Subject: Survey aircraft for our field stations

Hello,

Our research programme maps coasts and vegetation from some twenty field stations. We build aircraft for our own experiments and need a twin-boom pusher UAV of 3 m span, 60 a year. Students change instruments between flights, so the equipment must be reachable through one opening, with hand tools.

It carries up to 3 kg. The usual load is our 1.9 kg camera: body 130 x 104 x 100 mm, four 4.5 mm holes on 150 x 70 mm, and a lens 62 mm across and 63 mm long that looks straight down with a 60 degree field. The camera takes 7.4 V, and the servos should share that supply. One dead battery must not cost us the aircraft.

We want at least 2.5 hours at 25 m/s with the full load, and a stall speed no higher than 16 m/s. Take-off mass must stay under 25 kg for our permit. We aim for 16 kg with the camera, before fuel if it burns any. Please design for 3.8 g in flight, and for a landing on both main wheels at a sink of 2.13 m/s, the lowest figure in the light-aircraft rules. We fly from rolled or paved strips, in sun and light showers.

Length must stay under 2.5 m. Taken apart, no piece may exceed 1.7 m, so that it fits our vans.

The price aim is 12,000 euros each, ready to fly without the camera. The maker is a small prototype workshop. It has no room for wet lay-up of composites, and 60 aircraft a year won't pay for hardened moulds.

Regards,
Field Aircraft Group

---

**What the brief fixes**

The mass budget, in kg, is pod 3.4, centre wing 1.9, outer wings 3.3, booms and fins 1.8, stabilizer 0.5, gear 1.3, power unit 2.0, avionics and batteries 2.2, and camera 1.9. That makes 18.3. Fuel of 1.7 and another 1.1 of payload bring take-off to 21.1 kg, or 207 N. I size for that.

**Decisions**

1. **Petrol power.** At an assumed glide ratio of 10 and 60% propeller efficiency, cruise takes 207/10 x 25/0.6 = 860 W. For 2.5 hours that is 2.15 kWh, or 14 kg of lithium packs at 156 Wh/kg, which breaks the mass limit. A 2.3 litre tank holds 1.7 kg of petrol. I buy a 35 cc two-stroke of 2.8 kW. It turns an 18 x 10 inch beech propeller directly: 3 N m at 8,500 rpm is 2.7 kW.

2. **Wing area and flaps.** The chord runs from 385 to 285 mm, which gives about 1.03 m². With flaps and an assumed lift coefficient of 1.6, stall is √(2 x 207/(1.225 x 1.03 x 1.6)) = 14 m/s.

3. **Wing joints outside the booms.** Two half wings of 1.5 m would also fit the van. Their joint would carry about 275 N m at 3.8 g, and the booms would hang on removable panels. Just outside the booms, each panel lifts 277 N at about 0.52 m, so the joint carries 144 N m.
   - The main joiner is a 7075-T6 tube, 30 x 27 mm and 1,400 mm long. Its modulus is 912 mm³, so it sees 158 MPa there, of 503 at yield. At the pod, with about 244 N m, it would see 268 MPa even without the spar's help.
   - A 12 mm carbon tube behind it takes the twist.
   - One M4 bolt per side draws the panel against its boom.
   - Carbon spar caps of 10 x 2 mm, with 52.5 mm between their middles, see at most 137 MPa in the outer wings.

4. **Booms round the propeller.** Their inner faces stand 704 mm apart, which leaves 123 mm beside each blade tip. Each boom has a 22 x 20 mm carbon tube, plywood formers and side plates, and a formed shell.

5. **Skins without lay-up.** Laminated shells would be lighter, but the maker can't make them. Sintering every skin would cost too much. I form ASA sheet: 1 mm on the wing, 1.2 on the booms and 1.5 on the pod. ASA stands sunlight. It is soft, so pine stringers, nose dowels and longerons support it.

6. **Frames from one laser.** Birch plywood of 3, 4, 6 and 9 mm makes the ribs, spar webs, bulkheads and floors. Tabs and half laps locate them, which replaces most assembly jigs. The price aim decides this. It also decides that the longeron, wing plate and servo cover each serve both sides.

7. **Sintered nylon for detail.** Cowl, fins, tip caps, servo boxes and control surfaces are PA12, with no moulds to pay for. The 696 mm elevator is longer than the printer's room, so it has two halves on a carbon pin.

8. **A bow that springs.** The landing energy is ½ x 21.1 x 2.13² = 48 J. One 5 mm bow of 7075-T6 gives about 10 N/mm at each wheel, so each takes √(2 x 10 x 24,000) ≈ 690 N with 69 mm of travel. Where the bend begins the bow is 64 mm wide and sees 690 x 163.5/(64 x 5²/6) = 423 MPa of 503. That takes lift equal to the weight; with the two thirds that light-aircraft rules allow, it is 728 N, 73 mm and 446 MPa. Its four bolts pass rubber seats into a plywood box between two bulkheads.

9. **Wheels close behind the balance point.** The main axle lies 150 mm behind the wing's root leading edge, and the balance point 82 to 101 mm. That leaves the elevator less to lift, but the nose wheel carries only 49/848 to 68/848 of the weight, or 6 to 8%. With the balance point taken as 380 mm up, the aircraft tips back onto its skids only beyond arctan(49/380) = 7.3 degrees, against the 7 of a nose-high landing. That isn't shown until the height is measured: at 400 mm the margin is gone, and the axle must move aft. An axle 6 mm further forward would let it go at 6.5.

**Torque at each axis**

Hinge moments are taken at 28 m/s (480 Pa) with a coefficient of 0.5; steering and throttle are estimates.

| Axis | Needs, N m | Servo's rating, N m |
|---|---|---|
| Aileron | 1.2 | 1.5 |
| Flap | 0.9 | 1.5 |
| Elevator | 0.8 | 1.0 |
| Rudder | 0.2 | 1.0 |
| Nose steering | about 0.1 | 1.5 |
| Throttle | 0.5 | 1.5 |

Servo arms and horns are equally long, so the surfaces turn one to one. They run on 2 mm stainless wires, in laminate tabs on wing and stabilizer and in nylon lugs on the fins.

**Current, fuel and leads**

- Two 7.4 V packs of 16 Ah each have a fuse, a switch and an ideal diode. Cruise takes about 5 A.
- The power board fuses each of the nine servos and the camera separately.
- Ignition has its own pack and a second feed from the power board, behind a 3 A fuse. The two meet in a small unit with a diode for each and a filter against the spark's noise. Switch and cut-off come after it, and the cut-off opens when its signal fails.
- Leads cross from centre wing to boom to outer wing through keyed plugs that mate as the panels slide home. Rudder and elevator leads run inside the boom tubes.
- The tank lies under the wing, near the balance point. Its vent hose loops over it and leaves through the belly.

**Making**

- Formed ASA, trimmed, and drilled or routed where needed: pod shell, hatch, wing, stabilizer and boom skins.
- Laser-cut plywood: ribs, webs, bulkheads, floors and boom formers. Those near tank and engine get two-pack varnish, clear of the bond lines.
- Sintered PA12: detail shells, surfaces, posts and servo mounts.
- Metal: the bow is milled from sheet and rolled, the nose leg is bent from 8 mm spring steel, and the joiner is cut from tube.
- Bought: engine, servos, avionics, packs, tank, tyres, 626-2RS bearings, and carbon and glass tubes.

**Assembly and service**

1. Stack the pod's plywood on its tabs from the firewall forward, then bond it into the shell.
2. Fit gear, engine, equipment and tank. Bond on the wing saddle, then fit cowl and propeller.
3. Close the wing panels round their spars, ribs and servo boxes.
4. Bolt the centre wing down and slide the joiners through. Add the booms with the stabilizer between them, then the outer wings.
5. Fit the cowl's cover and the hatch, then balance the aircraft.

In service, two M3 screws free the hatch over packs, avionics and camera. Four free the cover over the carburettor. Each surface servo comes out with its own cover.

**Check against the brief**

- Span 3 m: met. Length under 2.5 m: met, 2.25 m.
- Longest piece under 1.7 m: met. A boom with its fin is 1.51 m long.
- Payload of 3 kg: met by mass, with a condition; the landing with it is open. A lighter load is made up to 1.9 kg with plates. With no payload it only just stands on its wheels, so it is parked on its fin skids and not flown.
- Camera: the bolts and the 7.4 V supply fit. The window is 78 mm clear; corner shading is to be tested.
- 2.5 hours at 25 m/s: to be tested. At an assumed 0.6 kg/kWh the fuel lasts 3.3 hours.
- Stall at 16 m/s: to be tested; 14 m/s calculated.
- Take-off under 25 kg: met, 21.1 kg estimated.
- 16 kg before fuel: missed, at 18.3 kg. Formed sheet and the frames that support it are heavier than laminate. Question to the buyer: is 18.3 kg acceptable, with take-off still 3.9 kg under the permit's limit?
- 3.8 g: the joiner passes at 268 MPa of 503, the spar caps at 137 of roughly 1,000 for unidirectional carbon in compression. The rest of the load path needs a static test.
- Landing at 2.13 m/s: to be tested. The propeller clears the runway by 145 mm. At 7 degrees nose up, full bow travel leaves 145 - 73 - 400 x sin 7° = 23 mm of it; a bow and nose leg 30 mm shorter would leave none. The bow passes by calculation for the vertical load; the M6 axles rely on tight clamping and need a drop test. Against 728 N x 18 mm = 13.1 N m at the bow, each needs about 7.6 kN of preload; screw class, nut class and torque must be set first.
- One dead battery: met in flight. Either main pack carries on alone, for 16/5.8 = 2.8 hours from full charge with the ignition on it, and the ignition has its second feed from the servo supply; with its own pack only, a dead one would stop the engine and force a glide landing. A radio range check with the engine running must confirm the filter. All servos stalled together with the camera and avionics on draw 21.6 A, and 22.4 A with 0.8 A for the ignition. In flight the nose wheel hangs free, so the steering servo's 2.5 A drops out and one pack gives 19.9 A; its 20 A blade fuse holds 22 A for at least 100 hours.
- Sun and showers: to be tested. Each bay has a drain.
- Rolled or paved strips: not shown. The nose leg's load over bumps, on its 90 mm wheel, is to be worked out.
- One opening, hand tools: met for the instruments. The ignition unit, its cut-off, the throttle servo and the tank need the wing off, which the buyer has yet to agree to.
- 12,000 euros: not costed; parts and hours at 60 a year must be priced before release. Formed skins, shared plywood pieces and the absence of hard moulds serve it.

The balance point lies far forward, at 13 to 19% of the mean chord. Landing with flaps and full payload therefore asks much of the elevator: a tail lift coefficient of -0.7, of -0.8 at full up. Flight tests must confirm it; if it falls short, the stabilizer needs more area.

design.py (build123d, millimetres) builds the pieces and their assembly, and ends with product, the parts list, where each made piece names the folder of its shop programs. Part 1 of 5:

FILE: design.py
"""Twin-boom pusher UAV. x runs to the left wing tip, y aft from the wing's root leading edge, z up from 30 mm over the runway."""

import math
from collections import defaultdict, namedtuple
from functools import cache

from build123d import *


# Bond lines and stock
SEAM = 0.16  # between two shells
BOND, SKIN_BOND = 0.06, 0.14  # round a tab or tube; under a formed skin
PLAY, TUBE_PLAY, STRINGER_PLAY = 0.25, 0.15, 0.35  # of a tab in its slot, a tube in its hole and a stringer in its notch
THIN_PLY, PLY, THICK_PLY, HEAVY_PLY = 3, 4, 6, 9
LAMINATE = 2  # horns and hinge tabs
PRINT_WALL, HOLLOW = 1, (0.16, 0.92)  # wall, and where a printed section's hollow begins and ends
CLEAR = {2.2: 2.4, 3: 3.4, 4: 4.5, 5: 5.5}  # screw: clearance hole
PILOT = {2.2: 1.7, 2.9: 2.1}  # tapping screw: pilot hole
T_NUT = {3: (4.5, 11, 3.5), 4: (5.5, 14, 3.5), 5: (6.5, 15, 5), 6: (7.5, 19, 5)}  # thread: barrel, flange, length
PITCH = {3: 0.5, 4: 0.7, 5: 0.8, 6: 1}
T_NUT_FLANGE, SET_SCREW, DOWEL = 1.2, 5, 12
PLUG_D, PLUG_LENGTH, PLUG_NOSE = 12, 12, 7  # keyed round connectors
PLUG_BORE, PLUG_FLOAT = 9.2, 0.6  # their contacts float, so that the joiner tubes alone guide and carry
BASE, HANG, CORNER = (Align.CENTER, Align.CENTER, Align.MIN), (Align.CENTER, Align.CENTER, Align.MAX), (Align.MIN, Align.MIN)

# Wing, in its own frame with y along the chord; its section is NACA 4415
Panel = namedtuple("Panel", "root tip sweep root_chord tip_chord thick camber top_end bottom_end")
SPAN, TIP_CAP = 3000, 50
ROOT_CHORD, SWEEP, DROOP = 385, 100, 1.2
TIP_CHORD = ROOT_CHORD - SWEEP
WING = Pos(0, 0, 424) * Rot(X=-4)
SKIN, TRAILING = 1, 2  # wall of the skins, thickness of a trailing edge
BOOM_X, BOOM_WIDTH = 372, 40
WING_HINGE, WING_HINGE_Z = 295, 9.3
CENTRE_END, OUTER_ROOT = BOOM_X - BOOM_WIDTH / 2, BOOM_X + BOOM_WIDTH / 2 + SEAM
CENTRE = Panel(-CENTRE_END, CENTRE_END, 0, ROOT_CHORD, ROOT_CHORD, 0.15, 0.04, ROOT_CHORD, ROOT_CHORD)
OUTER = Panel(OUTER_ROOT, SPAN / 2 - TIP_CAP, SWEEP, ROOT_CHORD, TIP_CHORD, 0.15, 0.04, WING_HINGE - 2, WING_HINGE - 9)
PANEL = WING * Pos(OUTER_ROOT, 0, -16) * Rot(Y=DROOP) * Pos(-OUTER_ROOT, 0, 16)  # the left outer wing
# Tip cap rows: distance from the seam, set-back of the leading edge, cut-back of the trailing edge, per cent of the thickness
TIP_ROWS = [(0, 0, 0, 100), (14, 2, 13, 98), (27, 8, 44, 90), (38, 18, 86, 73), (46, 34, 130, 47), (TIP_CAP, 56, 172, 14)]

# Inside the wing
SPAR_Y, CAP_WIDTH, CAP_THICK = 150, 10, 2
Joiner = namedtuple("Joiner", "y z d wall sleeve length")
MAIN_JOINER = Joiner(125, 11, 30, 1.5, 32, 1400)
REAR_JOINER = Joiner(225, 11, 12, 1, 14, 1100)
CENTRE_RIB_X = (93, 220)
WING_RIB_X = (550, 700, 850, 1000, 1150, 1300)
RIB_RIM, RIB_TAB, SPAR_TAB = 7, 6, 12
NOSE_DOWEL, STAB_DOWEL = 10, 4  # behind the leading edges' seams
# Stringers under both skins: y at the panel's root and at its tip
STRINGER, CENTRE_STRINGERS = 4, [(y, y) for y in (74, 110, 194, 234, 272, 312)]
NOSE_STRINGER, SHORT_STRINGER, REAR_STRINGERS = (44, 128), (88, 158), [(188, 205), (230, 240)]
CENTRE_SLEEVE, SLEEVE_START, BOOM_SLEEVE = 703, 393.5, 37
MAIN_CAP, REAR_CAP, JOINER_LEAD = 37, 24, 0.5  # the discs that close the outer wings' sleeves; the chamfer on the main joiner's ends
BOOM_BOLTS = [(45, 7), (258, 11)]
BOOM_PLUG, WING_PLUG = (88, 12), (185, 13)
TIP_PEGS, TIP_PEG_D, TIP_WEB = [(128, 4), (255, 10)], 12, (10, 2)
ROOT_BOLT, ROOT_BOLT_RISE = (205, 12), 30  # y and z where the outer wing's bolt enters the boom; it rises so steeply from the wing's underside
ROOT_SEAT, ROOT_NUT, ROOT_WELL, ROOT_BOSS = 20, 12, 9.5, 14  # its washer and its nut lie so far along it from there; diameters of its well and its bosses
ROOT_SPIGOT, ROOT_FLANGE, ROOT_SLOT, ROOT_HOLE = (16, 12), (22, 26, 4), (22, 11), 7  # of its two blocks; its openings in the wing's skin and the boom's
POST_X, POST_Y, POST_SIZE, POST_FOOT = 80, (55, 290), (20, 28), 14
POST_SEAT, POST_SLEEVE, POST_WELL = (442, 417), (10, 7), 12.5  # heights of the wing bolts' washers; the tube under each; the hole above it
HARNESS_HOLE = (40, BOOM_PLUG[0], 16)  # x, y, diameter

# Control surfaces
FLAP_SPAN, AILERON_SPAN = (394, 848), (852, 1448)
FLAP_TABS, AILERON_TABS = (430, 665, 815), (885, 1185, 1415)
FLAP_SERVO_X, AILERON_SERVO_X = 625, 1075
HINGE_WIRE, HINGE_REACH, HINGE_EYE, HINGE_FLOAT = 2, 19, 4, 0.6
HINGE_GROWTH = 5  # one hinge locates a surface along its span; the others leave this room for the nylon to grow and shrink
POWDER_SLOT, POWDER_PITCH, WIRE_FUNNEL = 24, 70, (4.6, 1.5)
SHROUD_GAP, SURFACE_WALL, DRAIN_Y, DRAIN_D = 1.4, 1, 14, 4.1
LINK, THROTTLE_LINK = 68, 150  # ball to ball
BALL_D, BALL_HEIGHT, LINK_SHANK, LINK_THREAD = 6, 7, 18, 9
HORN_ROOT = (7, 21, 1.5)  # from and to behind the hinge, depth past it
Servo = namedtuple("Servo", "length width below above offset ears flange pitch rows screw face")
STANDARD = Servo(40, 20, 27, 9, 10, 54, 2.5, 48, (-5, 5), 2.9, 15)  # standard servo case, holes on 48 x 10
SLIM = Servo(30, 10, 26, 6, 7.5, 42, 1.5, 36, (0,), 2.2, 11)
Bay = namedtuple("Bay", "servo arm height shift cover opening screws depth")
WING_BAY = Bay(STANDARD, 30, 14, 6, (64, 66), (47, 58), (55, 54), 18)
TAIL_BAY = Bay(SLIM, 20, 8, 7.5, (54, 50), (41, 44), (47.5, 34), 12)
COVER, BOX_FLANGE, SPLINE, ARM_THICK = 1.2, 4, 6, 3
SERVO_SOCKET, SERVO_PLUG, SERVO_PLUG_NOSE, SOCKET_AT = (7.2, 4.6, 12), (5.6, 3, 8), 6, (3.3, 11)  # the socket lies so far beside the servo and over the cover
STEER_LEVER, THROTTLE_LEVER = 25, 18

# Pod, in its own frame: y aft from the nose along the hatch seam
POD = Pos(0, -766, 312) * Rot(X=4)
POD_DRAFT = 0.04  # share of the width that the shell loses toward its bottom
POD_WALL, HATCH_END, SHELL_END, COWL_END = 1.5, 740, 1150, 533
SADDLE_LIP, SADDLE_GAP, SPINE_EDGE = 60, 0.8, 1.7  # along the wing's chord; to the wing; height of the spine's front edge
ROOT_BLEND, BLEND_ANGLES = 20, (18, 30)  # radius between the pod and the wing's leading edge; the angles round the pod between which it grows out from under the wing
COWL_FOOT, COWL_WELL, COWL_MOUTH = 4, 11.5, 52
PLUG_HOLE, PLUG_BOSS, PLUG_BOSS_Z = 28, 34, (209, 214)  # under the spark plug
COWL_SPLIT, COWL_STEP, COWL_GAP = (395.7, 376), 392, 0.4  # height of the cover's lower edge ahead of its step and behind it
COWL_LUGS, COWL_LUG = [(1180, -2), (1272, 38)], (14, 24, 8)  # distance from the nose and angle; size
SCOOP_ROWS, SCOOP_Z = [(398, 119), (428, 110), (470, 58)], (250, 314)  # y and outer x
# Rows: distance from the nose, half width, top, bottom, widest line, fullness above and below it
POD_ROWS = [
    (0, 0, 0, 0, 0, 2, 2.2),
    (20, 37, 42, -48, 0, 2, 2.2),
    (70, 68, 85, -85, 0, 2, 2.3),
    (160, 100, 125, -114, 0, 2, 2.4),
    (280, 121, 144, -130, 0, 2.1, 2.6),
    (430, 128, 136, -140, 0, 2.1, 2.9),
    (600, 128, 112, -147, 0, 2.2, 3.3),
    (760, 128, 84, -154, 0, 2.2, 3.8),
    (950, 121, 73, -165, 0, 1.8, 4),
    (1150, 102, 42, -184, 0, 1.6, 3.4),
    (1230, 83, 14, -188, -25, 1.7, 2.8),
    (1320, 42, -19, -156, -64, 2, 2.2),
]

# Booms: corners of the side outline (y, z, radius)
BOOM_END, BOOM_WALL = 1040, 1.2
BOOM_OUTLINE = [(1080, 425), (50, 489, 110), (-29, 452, 36), (-29, 386, 30), (1080, 358)]
BOOM_TUBE_D, BOOM_TUBE_Z, BOOM_TUBE_Y = 22, 396, (270, 1100)
BOOM_FORMER_Y = (285, 490, 750, 1000)
SEAM_STRIP, SEAM_STRIP_Y, PLATE_LAP = (14, 1, 900), 120, 5
BOOM_PLATE = [(8, 412), (8, 436), (60, 461), (215, 456), (275, 440), (505, 440), (505, 400), (275, 400), (60, 405)]
PLATE_X, PLATE_MIDDLE = BOOM_WIDTH / 2 - BOOM_WALL - BOND - PLY / 2, (BOOM_PLATE[5][1] + BOOM_PLATE[6][1]) / 2

# Fins, in their own frame: rows of height, leading edge, trailing edge, thickness
FIN_CANT = 9
NECK_WALL = 1.8  # round the boom tube's end
FIN = Pos(BOOM_X, 0, 392) * Rot(Y=FIN_CANT)
SKID_TOP, SKID_PEGS, SKID_PEG_D = -90, (1280, 1325), 6  # the lower tip is a piece of its own, so that the fin fits the printer
SKID_PLAY, SKID_SLOT, SKID_LEAD = 0.3, 7.5, 0.6  # the front peg locates it in a hole, and the rear one aims it in a slot of this length; the pegs' lead-in
FIN_ROWS = [(-156, 1366, 1396, 4), (-148, 1348, 1394, 7), (-100, 1262, 1379, 13), (-48, 1168, 1364, 19), (-19, 1105, 1357, 21), (10, 1085, 1371, 22),
            (36, 1112, 1384, 22), (63, 1157, 1398, 21), (125, 1233, 1429, 17), (220, 1338, 1477, 12), (232, 1355, 1482, 9), (238, 1380, 1484, 4)]
# The boom's end: rows of y, width, bottom, top, lean
CONE_ROWS = [(1110, 38, 358, 423, 2), (1180, 32, 359, 419, 5), (1250, 22, 364, 412, 8), (1315, 6, 376, 400, FIN_CANT)]
RUDDER_ROOT, RUDDER_SWEEP, RUDDER_LENGTH = (1305, 30), 30, 285
RUDDER_ENDS = ((4.2, 52, 0), (5.8, 69, 0))  # nose radius, chord and droop at the top and at the root
RUDDER_LUGS, RUDDER_LUG, RUDDER_WIRE, RUDDER_WIRE_FOOT, RUDDER_COVER = (50, 125, 200), 5, 245, 10, 9.5

# Stabilizer; its section is NACA 0011, set 2 degrees nose down against the wing's camber and the load in the nose
STAB = Pos(0, 1095, 381) * Rot(X=2)
STAB_CHORD, STAB_HINGE, STAB_END = 205, 135, 351
STABILIZER = Panel(-STAB_END, STAB_END, 0, STAB_CHORD, STAB_CHORD, 0.11, 0, STAB_HINGE - 3, STAB_HINGE - 3)
STAB_RIB_X, STAB_SPAR_Y, STAB_SPAR_D, STAB_PIN = (70, 210), 28, 12, 14
STAB_SCREW_Y, STAB_PLUG_Y, STAB_SCREW_SEAT = (55, 105), 80, 11
STAB_STRINGER, STAB_STRINGER_END = (66, 66), 330
ELEVATOR_TABS, ELEVATOR_SERVO_X, ELEVATOR_JOINER, ELEVATOR_END = (110, 315), 0, 26, STAB_END - 3

# Main gear: one bow
RUNWAY = -30  # its height; it leaves the propeller room in a hard landing with the nose up. The aircraft is placed so much higher, with its wheels at z = 0
BOW_TOP, BOW_THICK, BOW_FLAT, BOW_RADIUS, BOW_FOOT = 211, 5, 90, 143, 6
BOW_EDGES = ((136, 200), (136, 164))  # front and rear edge, at the top and at the feet
BOW_SEAT_X, BOW_MIDDLE, BOW_EAR = 45, (106, 192), 24  # where it is held; front and rear edge between these places; width of the ears that take its bolts
BOW_BREAK = 0.3  # the mill breaks its cut edges by so much
BOW_BOLTS = [(x, y) for x in (-BOW_SEAT_X, BOW_SEAT_X) for y in (BOW_MIDDLE[0] - BOW_EAR / 2, BOW_MIDDLE[1] + BOW_EAR / 2)]
MAIN_TYRE, MAIN_HUB, NOSE_TYRE, NOSE_HUB = (100, 20), 70, (90, 22), 52
HUB_WIDTH, AXLE, MAIN_SPACER, NOSE_SPACER = 20, 6, 8, 3
HUB_HOLE, TYRE_STRETCH = {MAIN_HUB: 18, NOSE_HUB: 11}, 2
HUB_RIDGE = (2, 4)  # height and width; it centres the tyre
BEARING_D, BEARING_WIDTH, BEARING_RING = 19, 6, 10.2  # 626-2RS
BEARING_SEAT = {MAIN_HUB: BEARING_D - 0.08, NOSE_HUB: BEARING_D - 0.012}  # in nylon, and M7 in aluminium
MAIN_AXLE = (BOW_FLAT + BOW_RADIUS + BOW_THICK / 2 + MAIN_SPACER + HUB_WIDTH / 2, sum(BOW_EDGES[1]) / 2, RUNWAY + MAIN_TYRE[0] / 2)

# Nose gear: corners of the leg (x, y, z) and its bend radii
NOSE_Y, LEG_D, LEG_X, LEG_FLAT = -698, 8, -20, 0.5
NOSE_AXLE = (0, NOSE_Y, RUNWAY + NOSE_TYRE[0] / 2)
LEG_CORNERS = [(0, NOSE_Y, 326), (0, NOSE_Y, 220), (0, -772, 220), (LEG_X, -756, 138)]
LEG_RADII, LEG_SHORT = (16, 36, 150), 8
AXLE_BLOCK, AXLE_BLOCK_AT, AXLE_GRUB = (38, 20, 16), (-9, -9), 19  # size; its end and outer face from the axle
STEER_BLOCK, STEER_BOLT_X, STEER_REACH = (40, 24, 15), 13, 14
STEER_FACE, STEER_ARM, STEER_SPRING = 277, 8, (2, 14.5, 30)  # spring: wire, outside, fitted length

# Power unit
THRUST_Z, PROP_Y, PROP_ANGLE = 344, 550, 28
PROP = Plane((0, PROP_Y, THRUST_Z), x_dir=(0, 0, 1), z_dir=(0, 1, 0)).location * Rot(Z=-PROP_ANGLE)
# 18 x 10 in propeller, rows of radius, chord, thickness, blade angle
PROP_ROWS = [(0, 48, 34, 0), (16, 44, 31, 4), (34, 34, 19, 22), (55, 33, 10, 30), (85, 37, 7, 25), (120, 37, 5.5, 19), (160, 32, 4.5, 14), (200, 24, 3.2, 11), (220, 17, 2.5, 10), (228.6, 10, 2, 10)]
PROP_HUB, PROP_BORE, PROP_CIRCLE, PROP_WASHER = 20, 10, 29, (40, 4)  # 10 mm bore and four M5 on 29
SPINNER_D, SPINNER_LENGTH, BACKPLATE = 70, 76, 3  # length and backplate
ENGINE_Y, ENGINE_BOLTS, CYLINDER_Y, CARB_Y, THROTTLE_FACE = 425, (66, 54), 472, 402, 365
STUB_END, SPINNER_SEAT = 20, 50  # behind the propeller's middle
ENGINE_LUG, SILENCER_DEPTH, SILENCER_BOLT_X = 6, 52, 16
CHOKE_Y, CHOKE_TURN, CHOKE_SHAFT, CHOKE_END = 392, 75, 4, 107  # its lever stands outside the cowl's left side
CHOKE_BEARING_X, CHOKE_BEARING, CHOKE_FOOT, CHOKE_SCREW = 66, (8, 6), (6, 14), 10  # width and height of each half; thickness and height of its foot; its screw's height
CARB_WIDTH, NEEDLE_Y, NEEDLE_Z = 28, (409, 417), 348
TAIL_PIPE = Pos(-28, 407, 211) * Rot(Y=8)  # where the exhaust passes the cowl's floor, square to it
PIPE_D, PIPE_OUT, PIPE_IN, PIPE_NOTCH, COLLAR_D, COLLAR_RISE = 14, 7, 53, 24, 38, 3  # it reaches so far out and in from there; the cowl's notch; its collar
CASE_D, BARREL_D, FIN_D, FIN_THICK, FINS, HALL_LANE = 56, 44, 60, 2, range(40, 96, 6), 31  # the cooling fins lie so far under the crankshaft
BAFFLE_Y, BAFFLE_GAP, SEAL_SHEET, SEAL_GAP, SEAL_LAP = 488, 5, 2, 0.5, 12  # the baffle's front face and the engine's room in it; its seal's gap and lap
RIVET_D, RIVET_HEAD, RIVET_PITCH = 3, (5.2, 1.8), 45  # of the seal
SHIELD, SHIELD_Z, SHIELD_SHEET, SHIELD_BOLTS = (144, 50, 62), 252, 1, [(x, y) for x in (-38, 38) for y in (8, 38)]  # width, height and reach
STANDOFF_D, STANDOFF_THREAD = 14, 20
MOUNT_BOLTS, MOUNT_RIM, MOUNT_WINDOW = (124, ENGINE_BOLTS[1]), 11, (102, 34)  # of the plate that carries the stand-offs
COWL_SCREWS = [(x * side, z) for x, z in ((82, 328), (66, 238)) for side in (-1, 1)]

# Rubber seats: a plate lies between two flanged bushes, and a bolt through a sleeve holds all three captive. Sizes: the sleeve's flange, a bush's squeezed flange, the plate
# The engine nods on its four at 23 Hz, under idle (30 Hz), and rolls at over 190 Hz, above full speed (142 Hz); none of its modes lies in the 110 to 140 Hz of flight.
#   It passes the two others, near 50 and 95 Hz, with a swing of under 2 mm at the baffle, and a landing of 7 g moves it 3 mm there.
Seat = namedtuple("Seat", "flange rubber plate")
ENGINE_SEAT, GEAR_SEAT = Seat(2, 7, 4), Seat(5, 5, BOW_THICK)
BUSH_D, BUSH_BOSS, BUSH_BORE, BUSH_SQUEEZE, SLEEVE_LEAD, MOUNT_WASHER = 20, 11, 8, 1, 0.3, (20, 5.3, 1.5)
# Rubber bobbins with a stud at each end: the camera swings on its four at 32 Hz, between the engine's two lowest modes
Bobbin = namedtuple("Bobbin", "d height thread stud")
DAMPER, BOBBIN_PLATE = Bobbin(15, 20, 4, 10), 1.5

# Frames of the pod
NOSE_FRAME_Y, BAY_FRAME_Y, FRONT_FRAME_Y, REAR_FRAME_Y, FIREWALL_Y = NOSE_Y + STEER_REACH, -302, -18, 215, 352  # front faces
FRAME_RIM, TAB, NARROW_TAB, WIDE_TAB = 16, 20, 36, 72
FLOOR_Z, SHELF_Z, GEAR_PLATE_Z, RAIL_Z = STEER_FACE - STANDARD.face, THROTTLE_FACE - STANDARD.face, 230, 390  # top faces
RAIL_INSIDE, RAIL_WEB_X, RAIL_WEB, RAIL_WEB_TABS = 62, 93, 26, (20, 100, 180)
FLOOR_WEB_X, FLOOR_WEB, FLOOR_WEB_TABS = 42, 24, (-630, -480, -385)
PAYLOAD_WEB_X, PAYLOAD_WEB, PAYLOAD_WEB_TABS = 58, 16, (-235, -150, -60)
GEAR_WEB_X, GEAR_WEB_TABS = 62, (20, 120, 194)
SERVO_MOUNT = (60, 28, 8)
LONGERON, LONGERON_SPAN, HATCH_LIP = 14, (83, 900), 3  # width; from and to, measured from the nose; it stands so far above the rim
HATCH_FORMER_Y, HATCH_DOWELS, HATCH_LUG_AT = (NOSE_FRAME_Y - 5, -350, -48), [(-22, 365), (22, 365)], 680
HATCH_LUG, HATCH_LUG_ANGLES, HATCH_SCREW_ANGLE = (20, 7), (-9, 10), 5
PAD, STRAP = (40, 25, 3), (20, 1)
TANK, TANK_CORNER, TANK_BUNG, TANK_Y, TANK_STRAPS = (110, 195, 110), 14, 10, 114, (60, 168)
BATTERY, BATTERY_SOCKET_X, FUSED_PLUG, FUSED_NOSE = (140, 46), 50, (22, 12, 18), (16, 8, 8)
MAIN_PACK, IGNITION_PACK, PACK_Y = 60, 25, (-563, -513)  # heights; the front main pack lies on the ignition pack
CAMERA, CAMERA_Y, CAMERA_BOLTS, CAMERA_FLANGE, LENS_D, LENS_LENGTH = (130, 104, 100), -235, (150, 70), 4, 62, 63
WINDOW_D, PANE, PANE_Z, WINDOW_RIM = 78, (82, 2), 212, 8  # clear for a field of 60 degrees; the pane is the glass of an 82 mm filter
# Units on foam pads: size and place
AUTOPILOT, RECEIVER, RADIO = ((50, 82, 16), (0, -410)), ((30, 48, 14), (-72, -450)), ((28, 52, 12), (72, -450))
SATELLITE, AIR_SENSOR = ((38, 44, 12), (-72, -370)), ((26, 40, 10), (72, -370))
IGNITION, CUT_OFF = ((44, 62, 24), (38, 310)), ((26, 42, 9), (42, 250))
IGNITION_FEED = ((26, 42, 12), (41, -430))  # joins the ignition's two feeds
# Fittings in the left side of the pod: distance from the nose and hole
SIDE_ANGLE, SWITCHES, PROBE, FUEL_DOT = -12, [(300, 20), (335, 20), (370, 20)], (435, 6), (810, 6)
SWITCH_DEPTH, DOT_DEPTH, DOT_NECK, DOT_BORE = 20, 14, 5, 2.5
VENT, VENT_PIPE, VENT_LOOP = (860, -52), 25, 381  # in the belly's left side: distance from the nose and angle; length; height of its hose over the tank
DRAINS, BELLY_DRAIN = (-490, -292, -4, 344), 4  # one at the low end of each bay
FIREWALL_HOLES = {"hose": (-15, 336, 10), "spark": (0, 234, 30), "sensor": (15, 336, 10)}  # the spark plug's cap, 28 across with its lead, passes the large one
BOARD, BOARD_Y, BOARD_HOLES, BOARD_LIFT = (100, 76, 1.6), -85, (92, 68), 6
BOARD_PLUGS = {"front pack": (38, -13), "rear pack": (38, -25), "5 V": (-44.5, -18), "signals": (0, 16), "left wing": (20.5, 31), "right wing": (-21, 31),
               "camera": (-40, 8), "steering": (-24, 8), "throttle": (24, 8), "ignition": (40, 8)}
BOARD_PEGS = {1.4: [(18.5, 11.4)], 1.3: [(x, 33) for x in (-36, -6, 1, 40)]}  # diameter and places, for the JST VH plug and the two Micro-Fit plugs

# Curves and bodies that the pieces are cut from


def blend(rows, at, key=lambda v: v):
    """The row at this value of the first column, on curves that pass through all rows and never overshoot them."""
    keys, at = [key(row[0]) for row in rows], key(at)
    rates = [[(v - u) / (k1 - k0) for u, v in zip(a[1:], b[1:])] for a, b, k0, k1 in zip(rows, rows[1:], keys, keys[1:])]
    slopes = [rates[0], *([2 * p * q / (p + q) if p * q > 0 else 0 for p, q in zip(a, b)] for a, b in zip(rates, rates[1:])), rates[-1]]
    k = min(max(sum(at >= v for v in keys) - 1, 0), len(rows) - 2)
    h = keys[k + 1] - keys[k]
    t = (at - keys[k]) / h
    return [(1 + 2 * t) * (1 - t) ** 2 * a + t * (1 - t) ** 2 * h * p + t * t * (3 - 2 * t) * b + t * t * (t - 1) * h * q
            for a, b, p, q in zip(rows[k][1:], rows[k + 1][1:], slopes[k], slopes[k + 1])]


def steps(first, last, count):
    return [first + (last - first) * k / count for k in range(count + 1)]


def curve(points):
    """A spline with evenly spaced parameters, so that like sections loft point to point."""
    return Edge.make_spline([Vector(p) for p in points], parameters=list(range(len(points))))


def closed(*runs):
    """A closed wire of splines through these runs of points, with straight lines over the gaps between them."""
    edges = []
    for run, after in zip(runs, (*runs[1:], runs[0])):
        if len(run) > 1:
            edges.append(curve(run))
        if (Vector(run[-1]) - Vector(after[0])).length > 1e-6:
            edges.append(Edge.make_line(run[-1], after[0]))
    return Wire(edges)


def region(x=(-2000, 2000), y=(-2000, 2000), z=(-2000, 2000)):
    """The block between these limits."""
    return Solid.make_box(x[1] - x[0], y[1] - y[0], z[1] - z[0], Plane((x[0], y[0], z[0])))


def pin(d, start, end):
    """A cylinder from one point to another."""
    way = Vector(end) - Vector(start)
    return Solid.make_cylinder(d / 2, way.length, Plane(start, z_dir=way))


def frame(origin, z, x=None):
    return Plane(origin, x_dir=x, z_dir=z).location


def point(place, *at):
    return (place * Pos(*at)).position


def heading(place, *way):
    return point(place, *way) - place.position


def foil(chord, thick, camber, t, side, inset=0.0):
    """A point of a four-digit NACA section, t squared along its chord, on the top (side 1) or the bottom (-1)."""
    def outside(t):
        u = t * t
        half = 5 * thick * chord * (0.2969 * t - 0.126 * u - 0.3516 * u**2 + 0.2843 * u**3 - 0.1036 * u**4) + TRAILING / 2 * u
        mean = camber * chord * (1 - ((u - 0.4) / (0.4 if u < 0.4 else 0.6)) ** 2)
        return Vector(chord * u, mean + side * half)

    along = (outside(t + 1e-4) - outside(t - 1e-4)).normalized()
    return outside(t) + Vector(along.Y, -along.X) * side * inset


def panel_point(panel, x, t, side, inset=0.0):
    """A point of a panel's skin at x, from the leading edge (t = 0) to the skin's rear edge (t = 1)."""
    end = panel.top_end if side > 0 else panel.bottom_end
    root, tip = (foil(chord, panel.thick, panel.camber, t * math.sqrt((end - lead) / chord), side, inset) + Vector(lead, 0)
                 for lead, chord in ((0, panel.root_chord), (panel.sweep, panel.tip_chord)))
    at = root + (tip - root) * ((x - panel.root) / (panel.tip - panel.root))
    return Vector(x, at.X, at.Y + side * SEAM / 2)


def panel_line(panel, x, side, inset=0.0, end=1.0):
    return [panel_point(panel, x, t, side, inset) for t in steps(0, end, 18)]


@cache
def panel_height(panel, x, y, side, inset=0.0):
    """Height of a panel's skin at x and y."""
    t = 0.7
    for _ in range(6):
        here, on = panel_point(panel, x, t, side, inset), panel_point(panel, x, t + 1e-3, side, inset)
        t += (y - here.Y) * 1e-3 / (on.Y - here.Y)
    return here.Z


def whole_foil(x, lead, chord, thick, camber, inset=0.0, reach=(0, 1), lift=0.0):
    """A closed section at x."""
    top, bottom = ([(x, lead + p.X, lift + p.Y) for p in (foil(chord, thick, camber, t, side, inset) for t in steps(*reach, 12))] for side in (1, -1))
    return closed(top, bottom[::-1])


@cache
def wing_room(gap):
    """The room that the centre wing takes in the pod."""
    return WING * Solid.extrude(Face(whole_foil(-200, 0, ROOT_CHORD, CENTRE.thick, CENTRE.camber, -gap, (0, 1.001))), (400, 0, 0))


def pod_point(d, angle, inset=0.0):
    """A point of the pod, d from the nose and this far round from the left seam (degrees, positive upward)."""
    def outside(d, angle):
        half, top, bottom, mid, above, below = blend(POD_ROWS, d, math.sqrt)
        c, s = math.cos(math.radians(angle)), math.sin(math.radians(angle))
        high, n = (top - mid, above) if s > 0 else (mid - bottom, below)
        r = (abs(c) ** n + abs(s) ** n) ** (-1 / n)
        return Vector(half * r * c * (1 + POD_DRAFT * r * min(s, 0)), 0, mid + high * r * s)

    here = outside(d, angle)
    if not inset:
        return here + Vector(0, d, 0)
    along = (outside(d, angle + 0.001) - outside(d, angle - 0.001)).normalized()
    out = Vector(along.Z, 0, -along.X)
    slope, back = (outside(d + 0.01, angle) - here).dot(out) / 0.01, inset * math.exp(-d / 40)
    return here + out * (slope * back - inset * math.hypot(1, slope)) + Vector(0, d + back, 0)


def pod_arc(d, side, inset=0.0):
    return [pod_point(d, side * angle, inset) for angle in steps(0, 180, 24)]


def pod_half(side, end, inset=0.0, past=0.0):
    """The hatch's body (side 1) or the shell's (-1), up to this end and so far past the seam."""
    wires = []
    for s in steps(0.5, math.sqrt(POD_ROWS[-1][0]), 64):
        arc = pod_arc(s * s, side, inset)
        beyond = [Vector(p.X, p.Y, -p.Z) for p in arc]
        wires.append(closed([*beyond[2:0:-1], *arc, *beyond[-2:-4:-1]]))
    return Solid.make_loft(wires) & region(y=(-10, end), z=sorted((-side * past, side * 300)))


@cache
def pod_rear(inset=0.0):
    """The pod's body from the hatch aft."""
    return POD * Solid.make_loft([closed(pod_arc(d, 1, inset), pod_arc(d, -1, inset)[::-1]) for d in steps(HATCH_END - 100, POD_ROWS[-1][0] + 20, 35)])


def pod_spot(d, angle, inset=0.0):
    """A place on the pod's skin, with z pointing out and x aft."""
    here = pod_point(d, angle)
    aft, round_ = pod_point(d + 1, angle) - pod_point(d - 1, angle), pod_point(d, angle + 0.1) - pod_point(d, angle - 0.1)
    return POD * frame(here, aft.cross(round_), aft) * Pos(0, 0, -inset)


def spine_foot(angle, rise):
    """The point of the pod's top, this far round from the left seam, that stands so high above the wing, in the wing's frame."""
    front, rear = HATCH_END + 150, SHELL_END
    for _ in range(20):
        d = (front + rear) / 2
        at = point(WING.inverse() * POD, *pod_point(d, angle))
        front, rear = (d, rear) if at.Z < panel_height(CENTRE, 0, at.Y, 1) + rise else (front, d)
    return at


def pod_outline(y, thick, first, last, gap=SKIN_BOND):
    """The pod's inside from one angle to another, as (x, z), at the tighter face of an upright frame."""
    def at(y, angle):
        d = y - POD.position.Y
        for _ in range(5):
            found = point(POD, *pod_point(d, angle, POD_WALL + gap))
            d += y - found.Y
        return Vector(found.X, found.Z)

    centre = (at(y, 0) + at(y, 180)) / 2
    return [min(at(y, a), at(y + thick, a), key=lambda p: (p - centre).length) for a in steps(first, last, round(abs(last - first) / 7.5))]


def pod_width(y, z):
    """Half the pod's inside width, less the bond line."""
    low, high = -75, 45
    for _ in range(16):
        angle = (low + high) / 2
        at = pod_outline(y, 0, angle, angle + 7.5)[0]
        low, high = (angle, high) if at.Y < z else (low, angle)
    return at.X


def rim_width(d):
    """Half the pod's inside width at the longeron's underside, d from the nose, less the bond line."""
    bottom = blend(POD_ROWS, d, math.sqrt)[2]
    return pod_point(d, math.degrees((HEAVY_PLY - HATCH_LIP) / bottom), POD_WALL + SKIN_BOND).X


def boom_edge(y, side):
    """Height of the boom's top (side 1) or bottom (-1), aft of the wing's leading edge."""
    (y0, z0, *_), (y1, z1, *_) = BOOM_OUTLINE[:2] if side > 0 else BOOM_OUTLINE[-2:]
    return z0 + (z1 - z0) * (y - y0) / (y1 - y0)


@cache
def boom_body(inset=0.0, past=2.0):
    """The left half of a boom, run on past its middle plane."""
    with BuildPart() as body:
        with BuildSketch(Plane.YZ.offset(-past)):
            with BuildLine():
                FilletPolyline([corner[:2] for corner in BOOM_OUTLINE], radius=[corner[2] for corner in BOOM_OUTLINE[1:-1]])
                Line(BOOM_OUTLINE[-1], BOOM_OUTLINE[0])
            make_face()
            if inset:
                offset(amount=-inset, kind=Kind.INTERSECTION)
        extrude(amount=BOOM_WIDTH / 2 - inset + past, dir=(1, 0, 0))
        fillet(body.faces().sort_by(Axis.X)[-1].edges().sort_by(Axis.Y)[:-1], BOOM_WIDTH / 2 - inset)
    return body.part


def cone_section(y, width, bottom, top, lean, inset=0.0):
    """A section of the boom's end, in the fin's frame."""
    place = FIN.inverse() * Pos(BOOM_X, y, (top + bottom) / 2) * Rot(Y=lean) * Rot(X=90)
    with BuildSketch() as section:
        SlotOverall(top - bottom - 2 * inset, width - 2 * inset, rotation=90)
    return place * section.face().outer_wire()


@cache
def cone_body(inset=0.0):
    start = (BOOM_END + SEAM - bool(inset), BOOM_WIDTH, boom_edge(BOOM_END, -1), boom_edge(BOOM_END, 1), 0)
    return Solid.make_loft([cone_section(*row, inset) for row in (start, *CONE_ROWS)])


@cache
def fin_body(inset=0.0):
    low, high, wires = FIN_ROWS[0][0] + 25 * inset, FIN_ROWS[-1][0] - 10 * inset, []
    for turn in steps(0.2, math.pi - 0.2, 36):
        h = low + (high - low) * (1 - math.cos(turn) / math.cos(0.2)) / 2
        lead, trail, thick = blend(FIN_ROWS, h)
        chord = trail - lead
        wires.append(Pos(0, 0, h) * Rot(Y=90) * whole_foil(0, lead, chord, thick / chord, 0, inset, HOLLOW if inset else (0, 1)))
    return Solid.make_loft(wires)


@cache
def tip_body(inset=0.0):
    wires = []
    for turn in steps(0, 1.45 - 0.3 * inset, 9):
        out = TIP_CAP * math.sin(turn) / math.sin(1.45)
        back, cut, share = blend(TIP_ROWS, out)
        chord, thick = TIP_CHORD - back - cut, OUTER.thick * TIP_CHORD * share / 100
        camber = OUTER.camber * TIP_CHORD * share / 100
        wall, lift = inset * (1 + 1.6 * (out / TIP_CAP) ** 2), 0.4 * (OUTER.camber * TIP_CHORD - camber)
        wires.append(whole_foil(OUTER.tip + SEAM + max(out, inset), SWEEP + back, chord, thick / chord, camber / chord, wall, HOLLOW if inset else (0, 1), lift))
    return Solid.make_loft(wires)


def leg_corners():
    """The nose leg's corners, with its end just short of the axle."""
    axle, last = Vector(LEG_X, *NOSE_AXLE[1:]), Vector(LEG_CORNERS[-1])
    return [*map(Vector, LEG_CORNERS), axle + (last - axle).normalized() * LEG_SHORT]


def blade_section(r):
    """The propeller's section at r along the blades: a round nose, a wedge for a tail and a nearly flat back; it runs out to an oval at the hub."""
    chord, thick, angle = blend(PROP_ROWS, abs(r))
    hand, points = math.tanh(r / 35), []
    for turn in steps(0, 2 * math.pi, 24):
        c, s = math.cos(turn), math.sin(turn)
        points.append(point(Rot(X=-math.copysign(angle, r)), r, chord / 2 * c, thick / 2 * s * math.sqrt((1 + 0.95 * hand * c) / (1 + 0.17 * hand**2)) - 0.04 * chord * hand**2 * s * s))
    return closed(points[:13], points[12:])


# Hinges, servo bays and linkages

Linkage = namedtuple("Linkage", "cover case arm lever")
WING_AXIS = Pos(0, WING_HINGE, WING_HINGE_Z)
STAB_AXIS = Pos(0, STAB_HINGE, 0)
RUDDER_AXIS = Pos(0, *RUDDER_ROOT) * Rot(X=-RUDDER_SWEEP) * Rot(Y=90)


def linkage(bay, cover):
    """Places of a servo under this cover, its arm and its horn, with the hinge along x: a parallelogram with right angles."""
    case = cover * frame((bay.shift, -bay.servo.offset, bay.height), (1, 0, 0), (0, -1, 0))
    hub = point(case, 0, 0, bay.servo.face)
    down = Vector(0, -hub.Z, hub.Y)
    return Linkage(cover, case, frame(hub, (-1, 0, 0), down), frame((hub.X, 0, 0), (-1, 0, 0), down))


def skin_linkage(bay, panel, axis, x):
    """The linkage whose servo box lies on the lower skin at x, one link's length ahead of the hinge."""
    y, (half_x, half_y) = axis.position.Y - LINK - bay.servo.offset, (size / 2 + BOX_FLANGE for size in bay.cover)
    for _ in range(3):
        front, rear = ([panel_height(panel, x + dx, y + dy, -1, SKIN) for dx in (-half_x, half_x)] for dy in (-half_y, half_y))
        tilt = math.degrees(math.atan2(max(rear) - max(front), 2 * half_y))
        cover = axis.inverse() * Pos(x, y, (max(front) + max(rear)) / 2 + SEAM) * Rot(X=tilt) * Rot(Z=180) * Pos(0, 0, -COVER)
        found = linkage(bay, cover)
        y += math.hypot(found.arm.position.Y, found.arm.position.Z) - LINK
    return found


FLAP_LINKAGE = skin_linkage(WING_BAY, OUTER, WING_AXIS, FLAP_SERVO_X)
AILERON_LINKAGE = skin_linkage(WING_BAY, OUTER, WING_AXIS, AILERON_SERVO_X)
ELEVATOR_LINKAGE = skin_linkage(TAIL_BAY, STABILIZER, STAB_AXIS, ELEVATOR_SERVO_X)
RUDDER_LINKAGE = linkage(TAIL_BAY, Pos(0, -math.sqrt(LINK**2 - (RUDDER_COVER - TAIL_BAY.height) ** 2) - SLIM.offset, -RUDDER_COVER) * Rot(Z=180))


def corners(across, along):
    return [(sx * across / 2, sy * along / 2) for sx in (-1, 1) for sy in (-1, 1)]


def servo_holes(servo):
    return [(end * servo.pitch / 2 - servo.offset, y) for end in (-1, 1) for y in servo.rows]


def servo_socket(bay, end=-1):
    """The mouth of a servo's socket in its bay's wall, in the cover's frame; the plug stands in the free corner beside the servo."""
    return frame((-bay.opening[0] / 2, end * (bay.servo.length / 2 + SOCKET_AT[0]), SOCKET_AT[1]), (1, 0, 0), (0, 1, 0))


def socket_room(grow, front, back):
    """A block round a servo's socket, from so far before its mouth to so far behind."""
    return region(*((-size / 2 - grow, size / 2 + grow) for size in SERVO_SOCKET[:2]), (-back, front))


def window_outline(bay, cover):
    with BuildSketch(Plane(cover.position)) as outline:
        RectangleRounded(bay.cover[0] + 1, bay.cover[1] + 1, 3.5)
    return outline.sketch.face()


def window(bay, cover):
    """The cut-out for a servo cover."""
    with BuildPart() as cut:
        extrude(window_outline(bay, cover), amount=5, both=True)
    return cut.part


def mirrored(piece):
    with BuildPart() as other:
        add(mirror(piece, Plane.YZ, mode=Mode.PRIVATE))
    return other.part


def tube(outside, inside, length, lead_on=None):
    """lead_on: the diameter whose two edges get a lead-in."""
    with BuildPart() as part:
        with BuildSketch():
            Circle(outside / 2)
            Circle(inside / 2, mode=Mode.SUBTRACT)
        extrude(amount=length)
        if lead_on:
            chamfer(part.edges().filter_by(GeomType.CIRCLE).filter_by(lambda edge: abs(2 * edge.radius - lead_on) < 0.01), 0.6)
    return part.part


def rod(d, length):
    with BuildPart() as part:
        Cylinder(d / 2, length, align=BASE)
    return part.part


# ASA grows more than its frame. So stringers part the skins into strips of about 40 mm, and the bonds cure at 40 C, which leaves the skins taut


def skin(panel, side, cuts=()):
    """Where a panel is bolted by its end ribs, the skin stops just short of their faces."""
    short = 0 if panel.sweep else SEAM
    with BuildPart() as part:
        ends = [Face(closed(panel_line(panel, x, side), panel_line(panel, x, side, SKIN)[::-1])) for x in (panel.root + short, panel.tip - short)]
        loft(ends, ruled=True)
        for cut in cuts:
            add(cut, mode=Mode.SUBTRACT)
    return part.part


def wing_bolts():
    """x and y of the four upright wing bolts."""
    return [(side * POST_X, point(WING, 0, y, 0).Y) for y in POST_Y for side in (1, -1)]


def wing_holes(side):
    """Holes in the centre wing's skins: start, direction, diameter."""
    up = heading(WING.inverse(), 0, 0, 1)
    holes = [(Vector(hand * POST_X, y, 0) + up * side * 50, up * -side, POST_WELL + 0.5 if side > 0 else POST_FOOT + 1) for y in POST_Y for hand in (1, -1)]
    return holes + [(Vector(hand * HARNESS_HOLE[0], HARNESS_HOLE[1], -50), Vector(0, 0, 1), HARNESS_HOLE[2]) for hand in (1, -1) if side < 0]


def joiner_at(joiner, x):
    """Where a joiner tube crosses the outer wing's rib at x, as (y, z)."""
    return tuple(point(PANEL.inverse() * WING, x, joiner.y, joiner.z))[1:]


ROOT_FACE = BOOM_X + BOOM_WIDTH / 2
ROOT, ROOT_AXIS = WING * Pos(ROOT_FACE, *ROOT_BOLT), Rot(Y=90 + ROOT_BOLT_RISE)  # where the outer wing's bolt enters the boom, and the way from there to its head


def root_bolt_at(x):
    """The bolt's axis at x, in the wing's frame."""
    return Vector(x, ROOT_BOLT[0], ROOT_BOLT[1] - (x - ROOT_FACE) * math.tan(math.radians(ROOT_BOLT_RISE)))


def root_slot():
    """The opening in the outer wing's lower skin through which its bolt goes in."""
    start, way = point(PANEL.inverse() * ROOT, 0, 0, 0), heading(PANEL.inverse() * ROOT * ROOT_AXIS, 0, 0, 1)
    at = start
    for _ in range(3):
        at = start + way * ((panel_height(OUTER, at.X, at.Y, -1, SKIN / 2) - start.Z) / way.Z)
    with BuildSketch(Plane(at)) as outline:
        RectangleRounded(*ROOT_SLOT, 3.5)
    return outline.sketch.face()


def make_centre_top_skin():
    return skin(CENTRE, 1, [pin(d, at, at + way * 55) for at, way, d in wing_holes(1)])


def make_centre_bottom_skin():
    return skin(CENTRE, -1, [pin(d, at, at + way * 55) for at, way, d in wing_holes(-1)])


def make_left_top_skin():
    return skin(OUTER, 1)


@cache
def make_left_bottom_skin():
    slot = Solid.extrude(Pos(0, 0, -5) * root_slot(), (0, 0, 10))
    return skin(OUTER, -1, [*(window(WING_BAY, WING_AXIS * link.cover) for link in (FLAP_LINKAGE, AILERON_LINKAGE)), slot])


def make_right_top_skin():
    return mirrored(make_left_top_skin())


def make_right_bottom_skin():
    return mirrored(make_left_bottom_skin())


def make_stabilizer_top_skin():
    return skin(STABILIZER, 1)


def make_stabilizer_bottom_skin():
    return skin(STABILIZER, -1, [window(TAIL_BAY, STAB_AXIS * ELEVATOR_LINKAGE.cover)])


# Ribs and spars


def cap_line(panel, side):
    """Height of the main spar's top or bottom edge at the panel's root and tip."""
    under = CAP_THICK + (BOND if side > 0 else SKIN_BOND)
    return [side * (min(side * panel_height(panel, x, SPAR_Y + dy, side, SKIN) for dy in (-CAP_WIDTH / 2, CAP_WIDTH / 2)) - under) for x in (panel.root, panel.tip)]


def spar_edge(panel, x, side):
    root, tip = cap_line(panel, side)
    return root + (tip - root) * (x - panel.root) / (panel.tip - panel.root)


def spar_middle(panel, x):
    return (spar_edge(panel, x, 1) + spar_edge(panel, x, -1)) / 2


def stringer_place(panel, line, x, side):
    """The middle of a stringer's outer face at x, with x along it and z toward the skin."""
    root, tip = (Vector(at, y, panel_height(panel, at, y, side, SKIN + SKIN_BOND)) for at, y in zip((panel.root, panel.tip), line))
    middle = (root + tip) / 2
    rise = panel_height(panel, middle.X, middle.Y + 1, side, SKIN) - panel_height(panel, middle.X, middle.Y - 1, side, SKIN)
    return frame(root + (tip - root) * ((x - root.X) / (tip.X - root.X)), (tip - root).cross(Vector(0, 2, rise)) * side, tip - root)


def dowel_size(panel):
    return NOSE_DOWEL if panel.camber else STAB_DOWEL


def dowel_centre(panel, x):
    """The axis of the dowel in a panel's leading edge."""
    return Vector(x, panel_point(panel, x, 0, 1).Y + SKIN + SKIN_BOND + dowel_size(panel) / 2, 0)


def rib(panel, x, thick, end, windows=(), holes=(), spar=None, tail=None, stringers=()):
    """A rib at x, in y and z. spar: "lap" where the main spar crosses, "slot" where it ends; tail: height of the tab for the rear spar.
    A rib that stringers cross is also notched for the nose dowel."""
    outer_face = x + thick / 2
    rim = RIB_RIM - 2 if not panel.camber else RIB_RIM + 3 if stringers else RIB_RIM
    with BuildPart() as part:
        with BuildSketch():
            top, bottom = ([(p.Y, p.Z) for p in panel_line(panel, outer_face, side, SKIN + SKIN_BOND)] for side in (1, -1))
            add(Face(closed(bottom, top[::-1])))
            with Locations((end, 0)):
                Rectangle(400, 100, align=(Align.MAX, Align.CENTER), mode=Mode.INTERSECT)
            if tail is not None:
                with Locations((end, tail)):
                    Rectangle(2 * THIN_PLY, RIB_TAB)
            for front, rear in windows:
                edges = [[(y, panel_height(panel, outer_face, y, side, rim)) for y in (front, (front + rear) / 2, rear)] for side in (-1, 1)]
                with BuildSketch(mode=Mode.SUBTRACT) as opening:
                    add(Face(closed(edges[0], edges[1][::-1])))
                    fillet(opening.vertices(), 2.5)
            for y, z, d in holes:
                with Locations((y, z)):
                    Circle(d / 2, mode=Mode.SUBTRACT)
            for place in (stringer_place(panel, line, x, side) for line in stringers for side in (1, -1)):
                out = heading(place, 0, 0, 1)
                with Locations(tuple(place.position)[1:]):
                    Rectangle(2 * STRINGER + PLAY, STRINGER + STRINGER_PLAY, rotation=math.degrees(math.atan2(out.Z, out.Y)), mode=Mode.SUBTRACT)
            if stringers:
                with Locations((dowel_centre(panel, x).Y, 0)):
                    Circle(dowel_size(panel) / 2 + SKIN_BOND, mode=Mode.SUBTRACT)
                    Rectangle(dowel_size(panel) / 3, 100, mode=Mode.SUBTRACT)
                    Rectangle(50, 100, align=(Align.MAX, Align.CENTER), mode=Mode.SUBTRACT)
            if spar == "slot":
                with Locations((SPAR_Y, spar_middle(panel, x))):
                    Rectangle(PLY + PLAY, SPAR_TAB + PLAY, mode=Mode.SUBTRACT)
            if spar == "lap":
                with Locations((SPAR_Y, spar_middle(panel, x))):
                    Rectangle(PLY + PLAY, 60, align=(Align.CENTER, Align.MAX), mode=Mode.SUBTRACT)
                for side in (1, -1):
                    with Locations((SPAR_Y, spar_edge(panel, x, side) + side * (5 - BOND))):
                        Rectangle(CAP_WIDTH + PLAY, 10, mode=Mode.SUBTRACT)
        extrude(amount=thick / 2, both=True)
    return part.part


def sleeve_holes(x=None):
    return [(*(joiner_at(j, x) if x else (j.y, j.z)), j.sleeve + TUBE_PLAY) for j in (MAIN_JOINER, REAR_JOINER)]


def make_pod_rib():
    """It has no windows, since it takes the lift and the tail's moment to the wing bolts."""
    return rib(CENTRE, CENTRE_RIB_X[0], THICK_PLY, 340, [], [*sleeve_holes(), (*BOOM_PLUG, 14)], "lap", stringers=CENTRE_STRINGERS)


def make_centre_rib():
    return rib(CENTRE, CENTRE_RIB_X[1], THIN_PLY, 340, [(24, 102), (164, 210), (240, 286)], sleeve_holes(), "lap", stringers=CENTRE_STRINGERS)


def make_end_rib():
    holes = [*sleeve_holes(), (*BOOM_PLUG, PLUG_D + 0.1), *((*at, T_NUT[5][0]) for at in BOOM_BOLTS)]
    return rib(CENTRE, CENTRE_END - THICK_PLY / 2, THICK_PLY, 340, [(275, 305)], holes, "slot")


def make_root_rib():
    x = OUTER_ROOT + THICK_PLY / 2
    holes = [*sleeve_holes(x), (*tuple(point(PANEL.inverse() * WING, x, *WING_PLUG))[1:], PLUG_D + 0.2)]
    with BuildPart() as part:
        add(rib(OUTER, x, THICK_PLY, WING_HINGE - HINGE_REACH, [(22, 100), (240, 266)], holes, "slot"))
        with BuildSketch(), Locations(tuple(point(PANEL.inverse() * WING, *root_bolt_at(x)))[1:]):
            SlotOverall(*(size + PLAY for size in ROOT_SPIGOT), rotation=90)  # for the retainer
        extrude(amount=THICK_PLY, both=True, mode=Mode.SUBTRACT)
    return part.part

def wing_rib(number):
    x = WING_RIB_X[number - 1]
    lead, holes = panel_point(OUTER, x, 0, 1).Y, sleeve_holes(x)[:max(3 - number, 0)]
    windows = [(round(lead) + 24, 102 if holes else SPAR_Y - 12), *([(164, 210), (240, 260)] if len(holes) > 1 else [(164, 256)])]
    stringers = [NOSE_STRINGER, *REAR_STRINGERS, *([SHORT_STRINGER] if x < WING_RIB_X[-1] else [])]
    return rib(OUTER, x, THIN_PLY, WING_HINGE - HINGE_REACH - THIN_PLY, windows, holes, "lap", WING_HINGE_Z, stringers)


def make_wing_rib_1():
    return wing_rib(1)


def make_wing_rib_2():
    return wing_rib(2)


def make_wing_rib_3():
    return wing_rib(3)


def make_wing_rib_4():
    return wing_rib(4)


def make_wing_rib_5():
    return wing_rib(5)


def make_wing_rib_6():
    return wing_rib(6)


def make_tip_rib():
    return rib(OUTER, OUTER.tip - THIN_PLY / 2, THIN_PLY, WING_HINGE - HINGE_REACH, [(164, 240)], [(*at, TIP_PEG_D + TUBE_PLAY) for at in TIP_PEGS], "slot")


def make_stabilizer_rib():
    return rib(STABILIZER, STAB_RIB_X[0], THIN_PLY, STAB_HINGE - HINGE_REACH - THIN_PLY, [(41, 58), (74, 104)], [(STAB_SPAR_Y, 0, STAB_SPAR_D + 0.1)], tail=0, stringers=[STAB_STRINGER])


def make_stabilizer_end_rib():
    holes = [(STAB_SPAR_Y, 0, STAB_SPAR_D + 0.1), (STAB_PLUG_Y, 0, PLUG_D + 0.1), *((y, 0, T_NUT[3][0]) for y in STAB_SCREW_Y)]
    return rib(STABILIZER, STABILIZER.tip - THICK_PLY / 2, THICK_PLY, STAB_HINGE - HINGE_REACH, holes=holes)


def inside_ends(panel):
    """Where the spars meet a panel's end ribs."""
    first, last = THICK_PLY, THIN_PLY if panel.sweep else THICK_PLY
    return (panel.root + first, first), (panel.tip - last, last)


def main_spar(panel, ribs):
    """The shear web, in x and z, with a half lap for each rib and a tab at each end."""
    (start, _), (end, _) = inside_ends(panel)
    with BuildPart() as part:
        with BuildSketch():
            Polygon(*((x, spar_edge(panel, x, side)) for x, side in ((start, -1), (end, -1), (end, 1), (start, 1))), align=None)
            for (x, thick), way in zip(inside_ends(panel), (-1, 1)):
                with Locations((x, spar_middle(panel, x + way * thick / 2))):
                    Rectangle(2 * thick - 1, SPAR_TAB)
            for x, thick in ribs:
                with Locations((x, spar_middle(panel, x))):
                    Rectangle(thick + PLAY, 60, align=(Align.CENTER, Align.MIN), mode=Mode.SUBTRACT)
            bays = [start, *sorted(x for x, _ in ribs), end]
            for x in (at for a, b in zip(bays, bays[1:]) for at in steps(a, b, 4)[1:-1]):
                with Locations((x, spar_middle(panel, x))):
                    Circle(round(0.22 * (spar_edge(panel, x, 1) - spar_edge(panel, x, -1))), mode=Mode.SUBTRACT)
        extrude(amount=PLY / 2, both=True)
    return part.part


def make_centre_spar():
    return main_spar(CENTRE, [(side * x, thick) for x, thick in zip(CENTRE_RIB_X, (THICK_PLY, THIN_PLY)) for side in (1, -1)])


def make_wing_spar():
    return main_spar(OUTER, [(x, THIN_PLY) for x in WING_RIB_X])


def rear_spar(panel, axis, ribs, tabs):
    """The spar ahead of the hinge, in x and z, slotted for the ribs' tabs and the hinge tabs."""
    (start, _), (end, _) = inside_ends(panel)
    y, z = axis.position.Y - HINGE_REACH, axis.position.Z
    with BuildPart() as part:
        with BuildSketch():
            bottom, top = ([(x, panel_height(panel, x, y, side, SKIN + SKIN_BOND)) for x in steps(start, end, 4)] for side in (-1, 1))
            add(Face(closed(bottom, top[::-1])))
            with Locations(*((x, z) for x in ribs)):
                Rectangle(THIN_PLY + PLAY, RIB_TAB + PLAY, mode=Mode.SUBTRACT)
            with Locations(*((x, z) for x in tabs)):
                Rectangle(LAMINATE + PLAY, 2 * HINGE_EYE + PLAY, mode=Mode.SUBTRACT)
        extrude(amount=THIN_PLY / 2, both=True)
    return part.part


def both_sides(values):
    return [side * v for v in values for side in (1, -1)]


def make_rear_spar():
    return rear_spar(OUTER, WING_AXIS, WING_RIB_X, FLAP_TABS + AILERON_TABS)


def make_stabilizer_rear_spar():
    return rear_spar(STABILIZER, STAB_AXIS, both_sides(STAB_RIB_X), both_sides(ELEVATOR_TABS))


def spar_cap(panel):
    (start, _), (end, _) = inside_ends(panel)
    with BuildPart() as part:
        Box(round(end - start) - 2, CAP_WIDTH, CAP_THICK, align=BASE)
    return part.part


def make_centre_spar_cap():
    return spar_cap(CENTRE)


def make_wing_spar_cap():
    return spar_cap(OUTER)


def stringer_spans():
    """From and to, for each kind of stringer; the lower rear ones butt on the servo boxes."""
    (start, _), (end, _) = inside_ends(OUTER)
    first, last, box, tail_box = math.ceil(start), math.floor(end) - 1, *(bay.cover[0] / 2 + BOX_FLANGE + 1 for bay in (WING_BAY, TAIL_BAY))
    return {"Centre": (THICK_PLY + 1 - CENTRE_END, CENTRE_END - THICK_PLY - 1), "Wing": (first, last), "Nose": (first, WING_RIB_X[-2] + 5),
            "Root": (first, FLAP_SERVO_X - box), "Middle": (FLAP_SERVO_X + box, AILERON_SERVO_X - box), "Tip": (AILERON_SERVO_X + box, last),
            "Stabilizer": (-STAB_STRINGER_END, STAB_STRINGER_END), "Tail": (tail_box, STAB_STRINGER_END)}


def stringer_length(kind):
    start, end = stringer_spans()[kind]
    return end - start


def make_stringer(kind):
    with BuildPart() as part:
        Box(stringer_length(kind), STRINGER, STRINGER, align=HANG)
    return part.part


def dowel_length(panel):
    (start, _), (end, _) = inside_ends(panel)
    return round(end - start) - 2


def make_nose_dowel(panel):
    """Both skins are bonded to it, so that it backs their seam and holds their edges in line."""
    with BuildPart() as part:
        Cylinder(dowel_size(panel) / 2, dowel_length(panel))
    return part.part


def make_main_joiner():
    """The caps on the outer wings' sleeves keep it in the middle, with end room, so that the wings seat on the booms and not on the tube."""
    with BuildPart() as part:
        Cylinder(MAIN_JOINER.d / 2, MAIN_JOINER.length, rotation=(0, 90, 0))
        chamfer(part.edges().filter_by(GeomType.CIRCLE), JOINER_LEAD)
        Cylinder(MAIN_JOINER.d / 2 - MAIN_JOINER.wall, MAIN_JOINER.length, rotation=(0, 90, 0), mode=Mode.SUBTRACT)
    return part.part


def make_rear_joiner():
    return tube(REAR_JOINER.d, REAR_JOINER.d - 2 * REAR_JOINER.wall, REAR_JOINER.length, REAR_JOINER.d)


def sleeve(joiner, length):
    return tube(joiner.sleeve, joiner.d + 0.2, length, joiner.d + 0.2)


def make_boom_sleeve():
    return sleeve(MAIN_JOINER, BOOM_SLEEVE)


def make_boom_rear_sleeve():
    return sleeve(REAR_JOINER, BOOM_SLEEVE)


def make_centre_sleeve():
    return sleeve(MAIN_JOINER, CENTRE_SLEEVE)


def make_centre_rear_sleeve():
    return sleeve(REAR_JOINER, CENTRE_SLEEVE)


def make_wing_sleeve():
    return sleeve(MAIN_JOINER, WING_RIB_X[1] + 1 - SLEEVE_START)


def make_wing_rear_sleeve():
    return sleeve(REAR_JOINER, WING_RIB_X[0] + 1 - SLEEVE_START)


def sleeve_cap(d):
    with BuildPart() as part:
        Cylinder(d / 2, THIN_PLY)
    return part.part


def make_sleeve_cap():
    return sleeve_cap(REAR_CAP)


def make_main_sleeve_cap():
    return sleeve_cap(MAIN_CAP)


def root_block(reach, face, start, end, plywood):
    """A boss so far along the outer wing's bolt, with a flange that lies on plywood at x = face, and a spigot through this from start to end."""
    (width, height, thick), way = ROOT_FLANGE, math.copysign(1, reach)
    with BuildPart() as part:
        add(ROOT_AXIS * pin(ROOT_BOSS, (0, 0, 0), (0, 0, reach)))
        with BuildSketch(Plane(root_bolt_at(face) - (ROOT_FACE + way, *ROOT_BOLT), (0, 1, 0), (way, 0, 0))):
            RectangleRounded(width, height, 4)
        extrude(amount=thick + 1)
        add(ROOT.inverse() * plywood, mode=Mode.SUBTRACT)
        with BuildSketch(Plane(root_bolt_at((start + end) / 2) - (ROOT_FACE, *ROOT_BOLT), (0, 1, 0), (1, 0, 0))):
            SlotOverall(*ROOT_SPIGOT, rotation=90)
        extrude(amount=abs(end - start) / 2, both=True)
        add(ROOT_AXIS * pin(CLEAR[4], (0, 0, -80), (0, 0, 80)), mode=Mode.SUBTRACT)
    return part.part


def make_retainer():
    """Bonded behind the root rib. Its spigot bears on the boom, and its well leads the bolt in from the wing's underside."""
    face, slot = OUTER_ROOT + THICK_PLY + BOND, root_slot().center()
    floor = max(panel_height(OUTER, slot.X + dx, slot.Y + ROOT_BOSS / 2, -1, SKIN + SKIN_BOND) for dx in both_sides([ROOT_BOSS]))
    with BuildPart() as part:
        add(root_block(70, face, ROOT_FACE, face + 0.5, PANEL * region(x=(0, face))))
        add(ROOT.inverse() * PANEL * region(z=(-100, floor)), mode=Mode.SUBTRACT)
        add(ROOT_AXIS * pin(ROOT_WELL, (0, 0, ROOT_SEAT), (0, 0, 80)), mode=Mode.SUBTRACT)
    return part.part


def make_nut_block():
    """Bonded behind the boom's outer plate; a slot holds the lock nut of the outer wing's bolt."""
    face, (across, high) = BOOM_X + PLATE_X - PLY / 2, NUTS[4]
    with BuildPart() as part:
        add(root_block(-ROOT_NUT - high - 2, face, face, face + PLY, region(x=(face, 500))))
        add(ROOT_AXIS * region((-across * 0.6, ROOT_BOSS / 2 + 1), (-across / 2 - 0.1, across / 2 + 0.1), (-ROOT_NUT - high - 0.2, -ROOT_NUT)), mode=Mode.SUBTRACT)
    return part.part
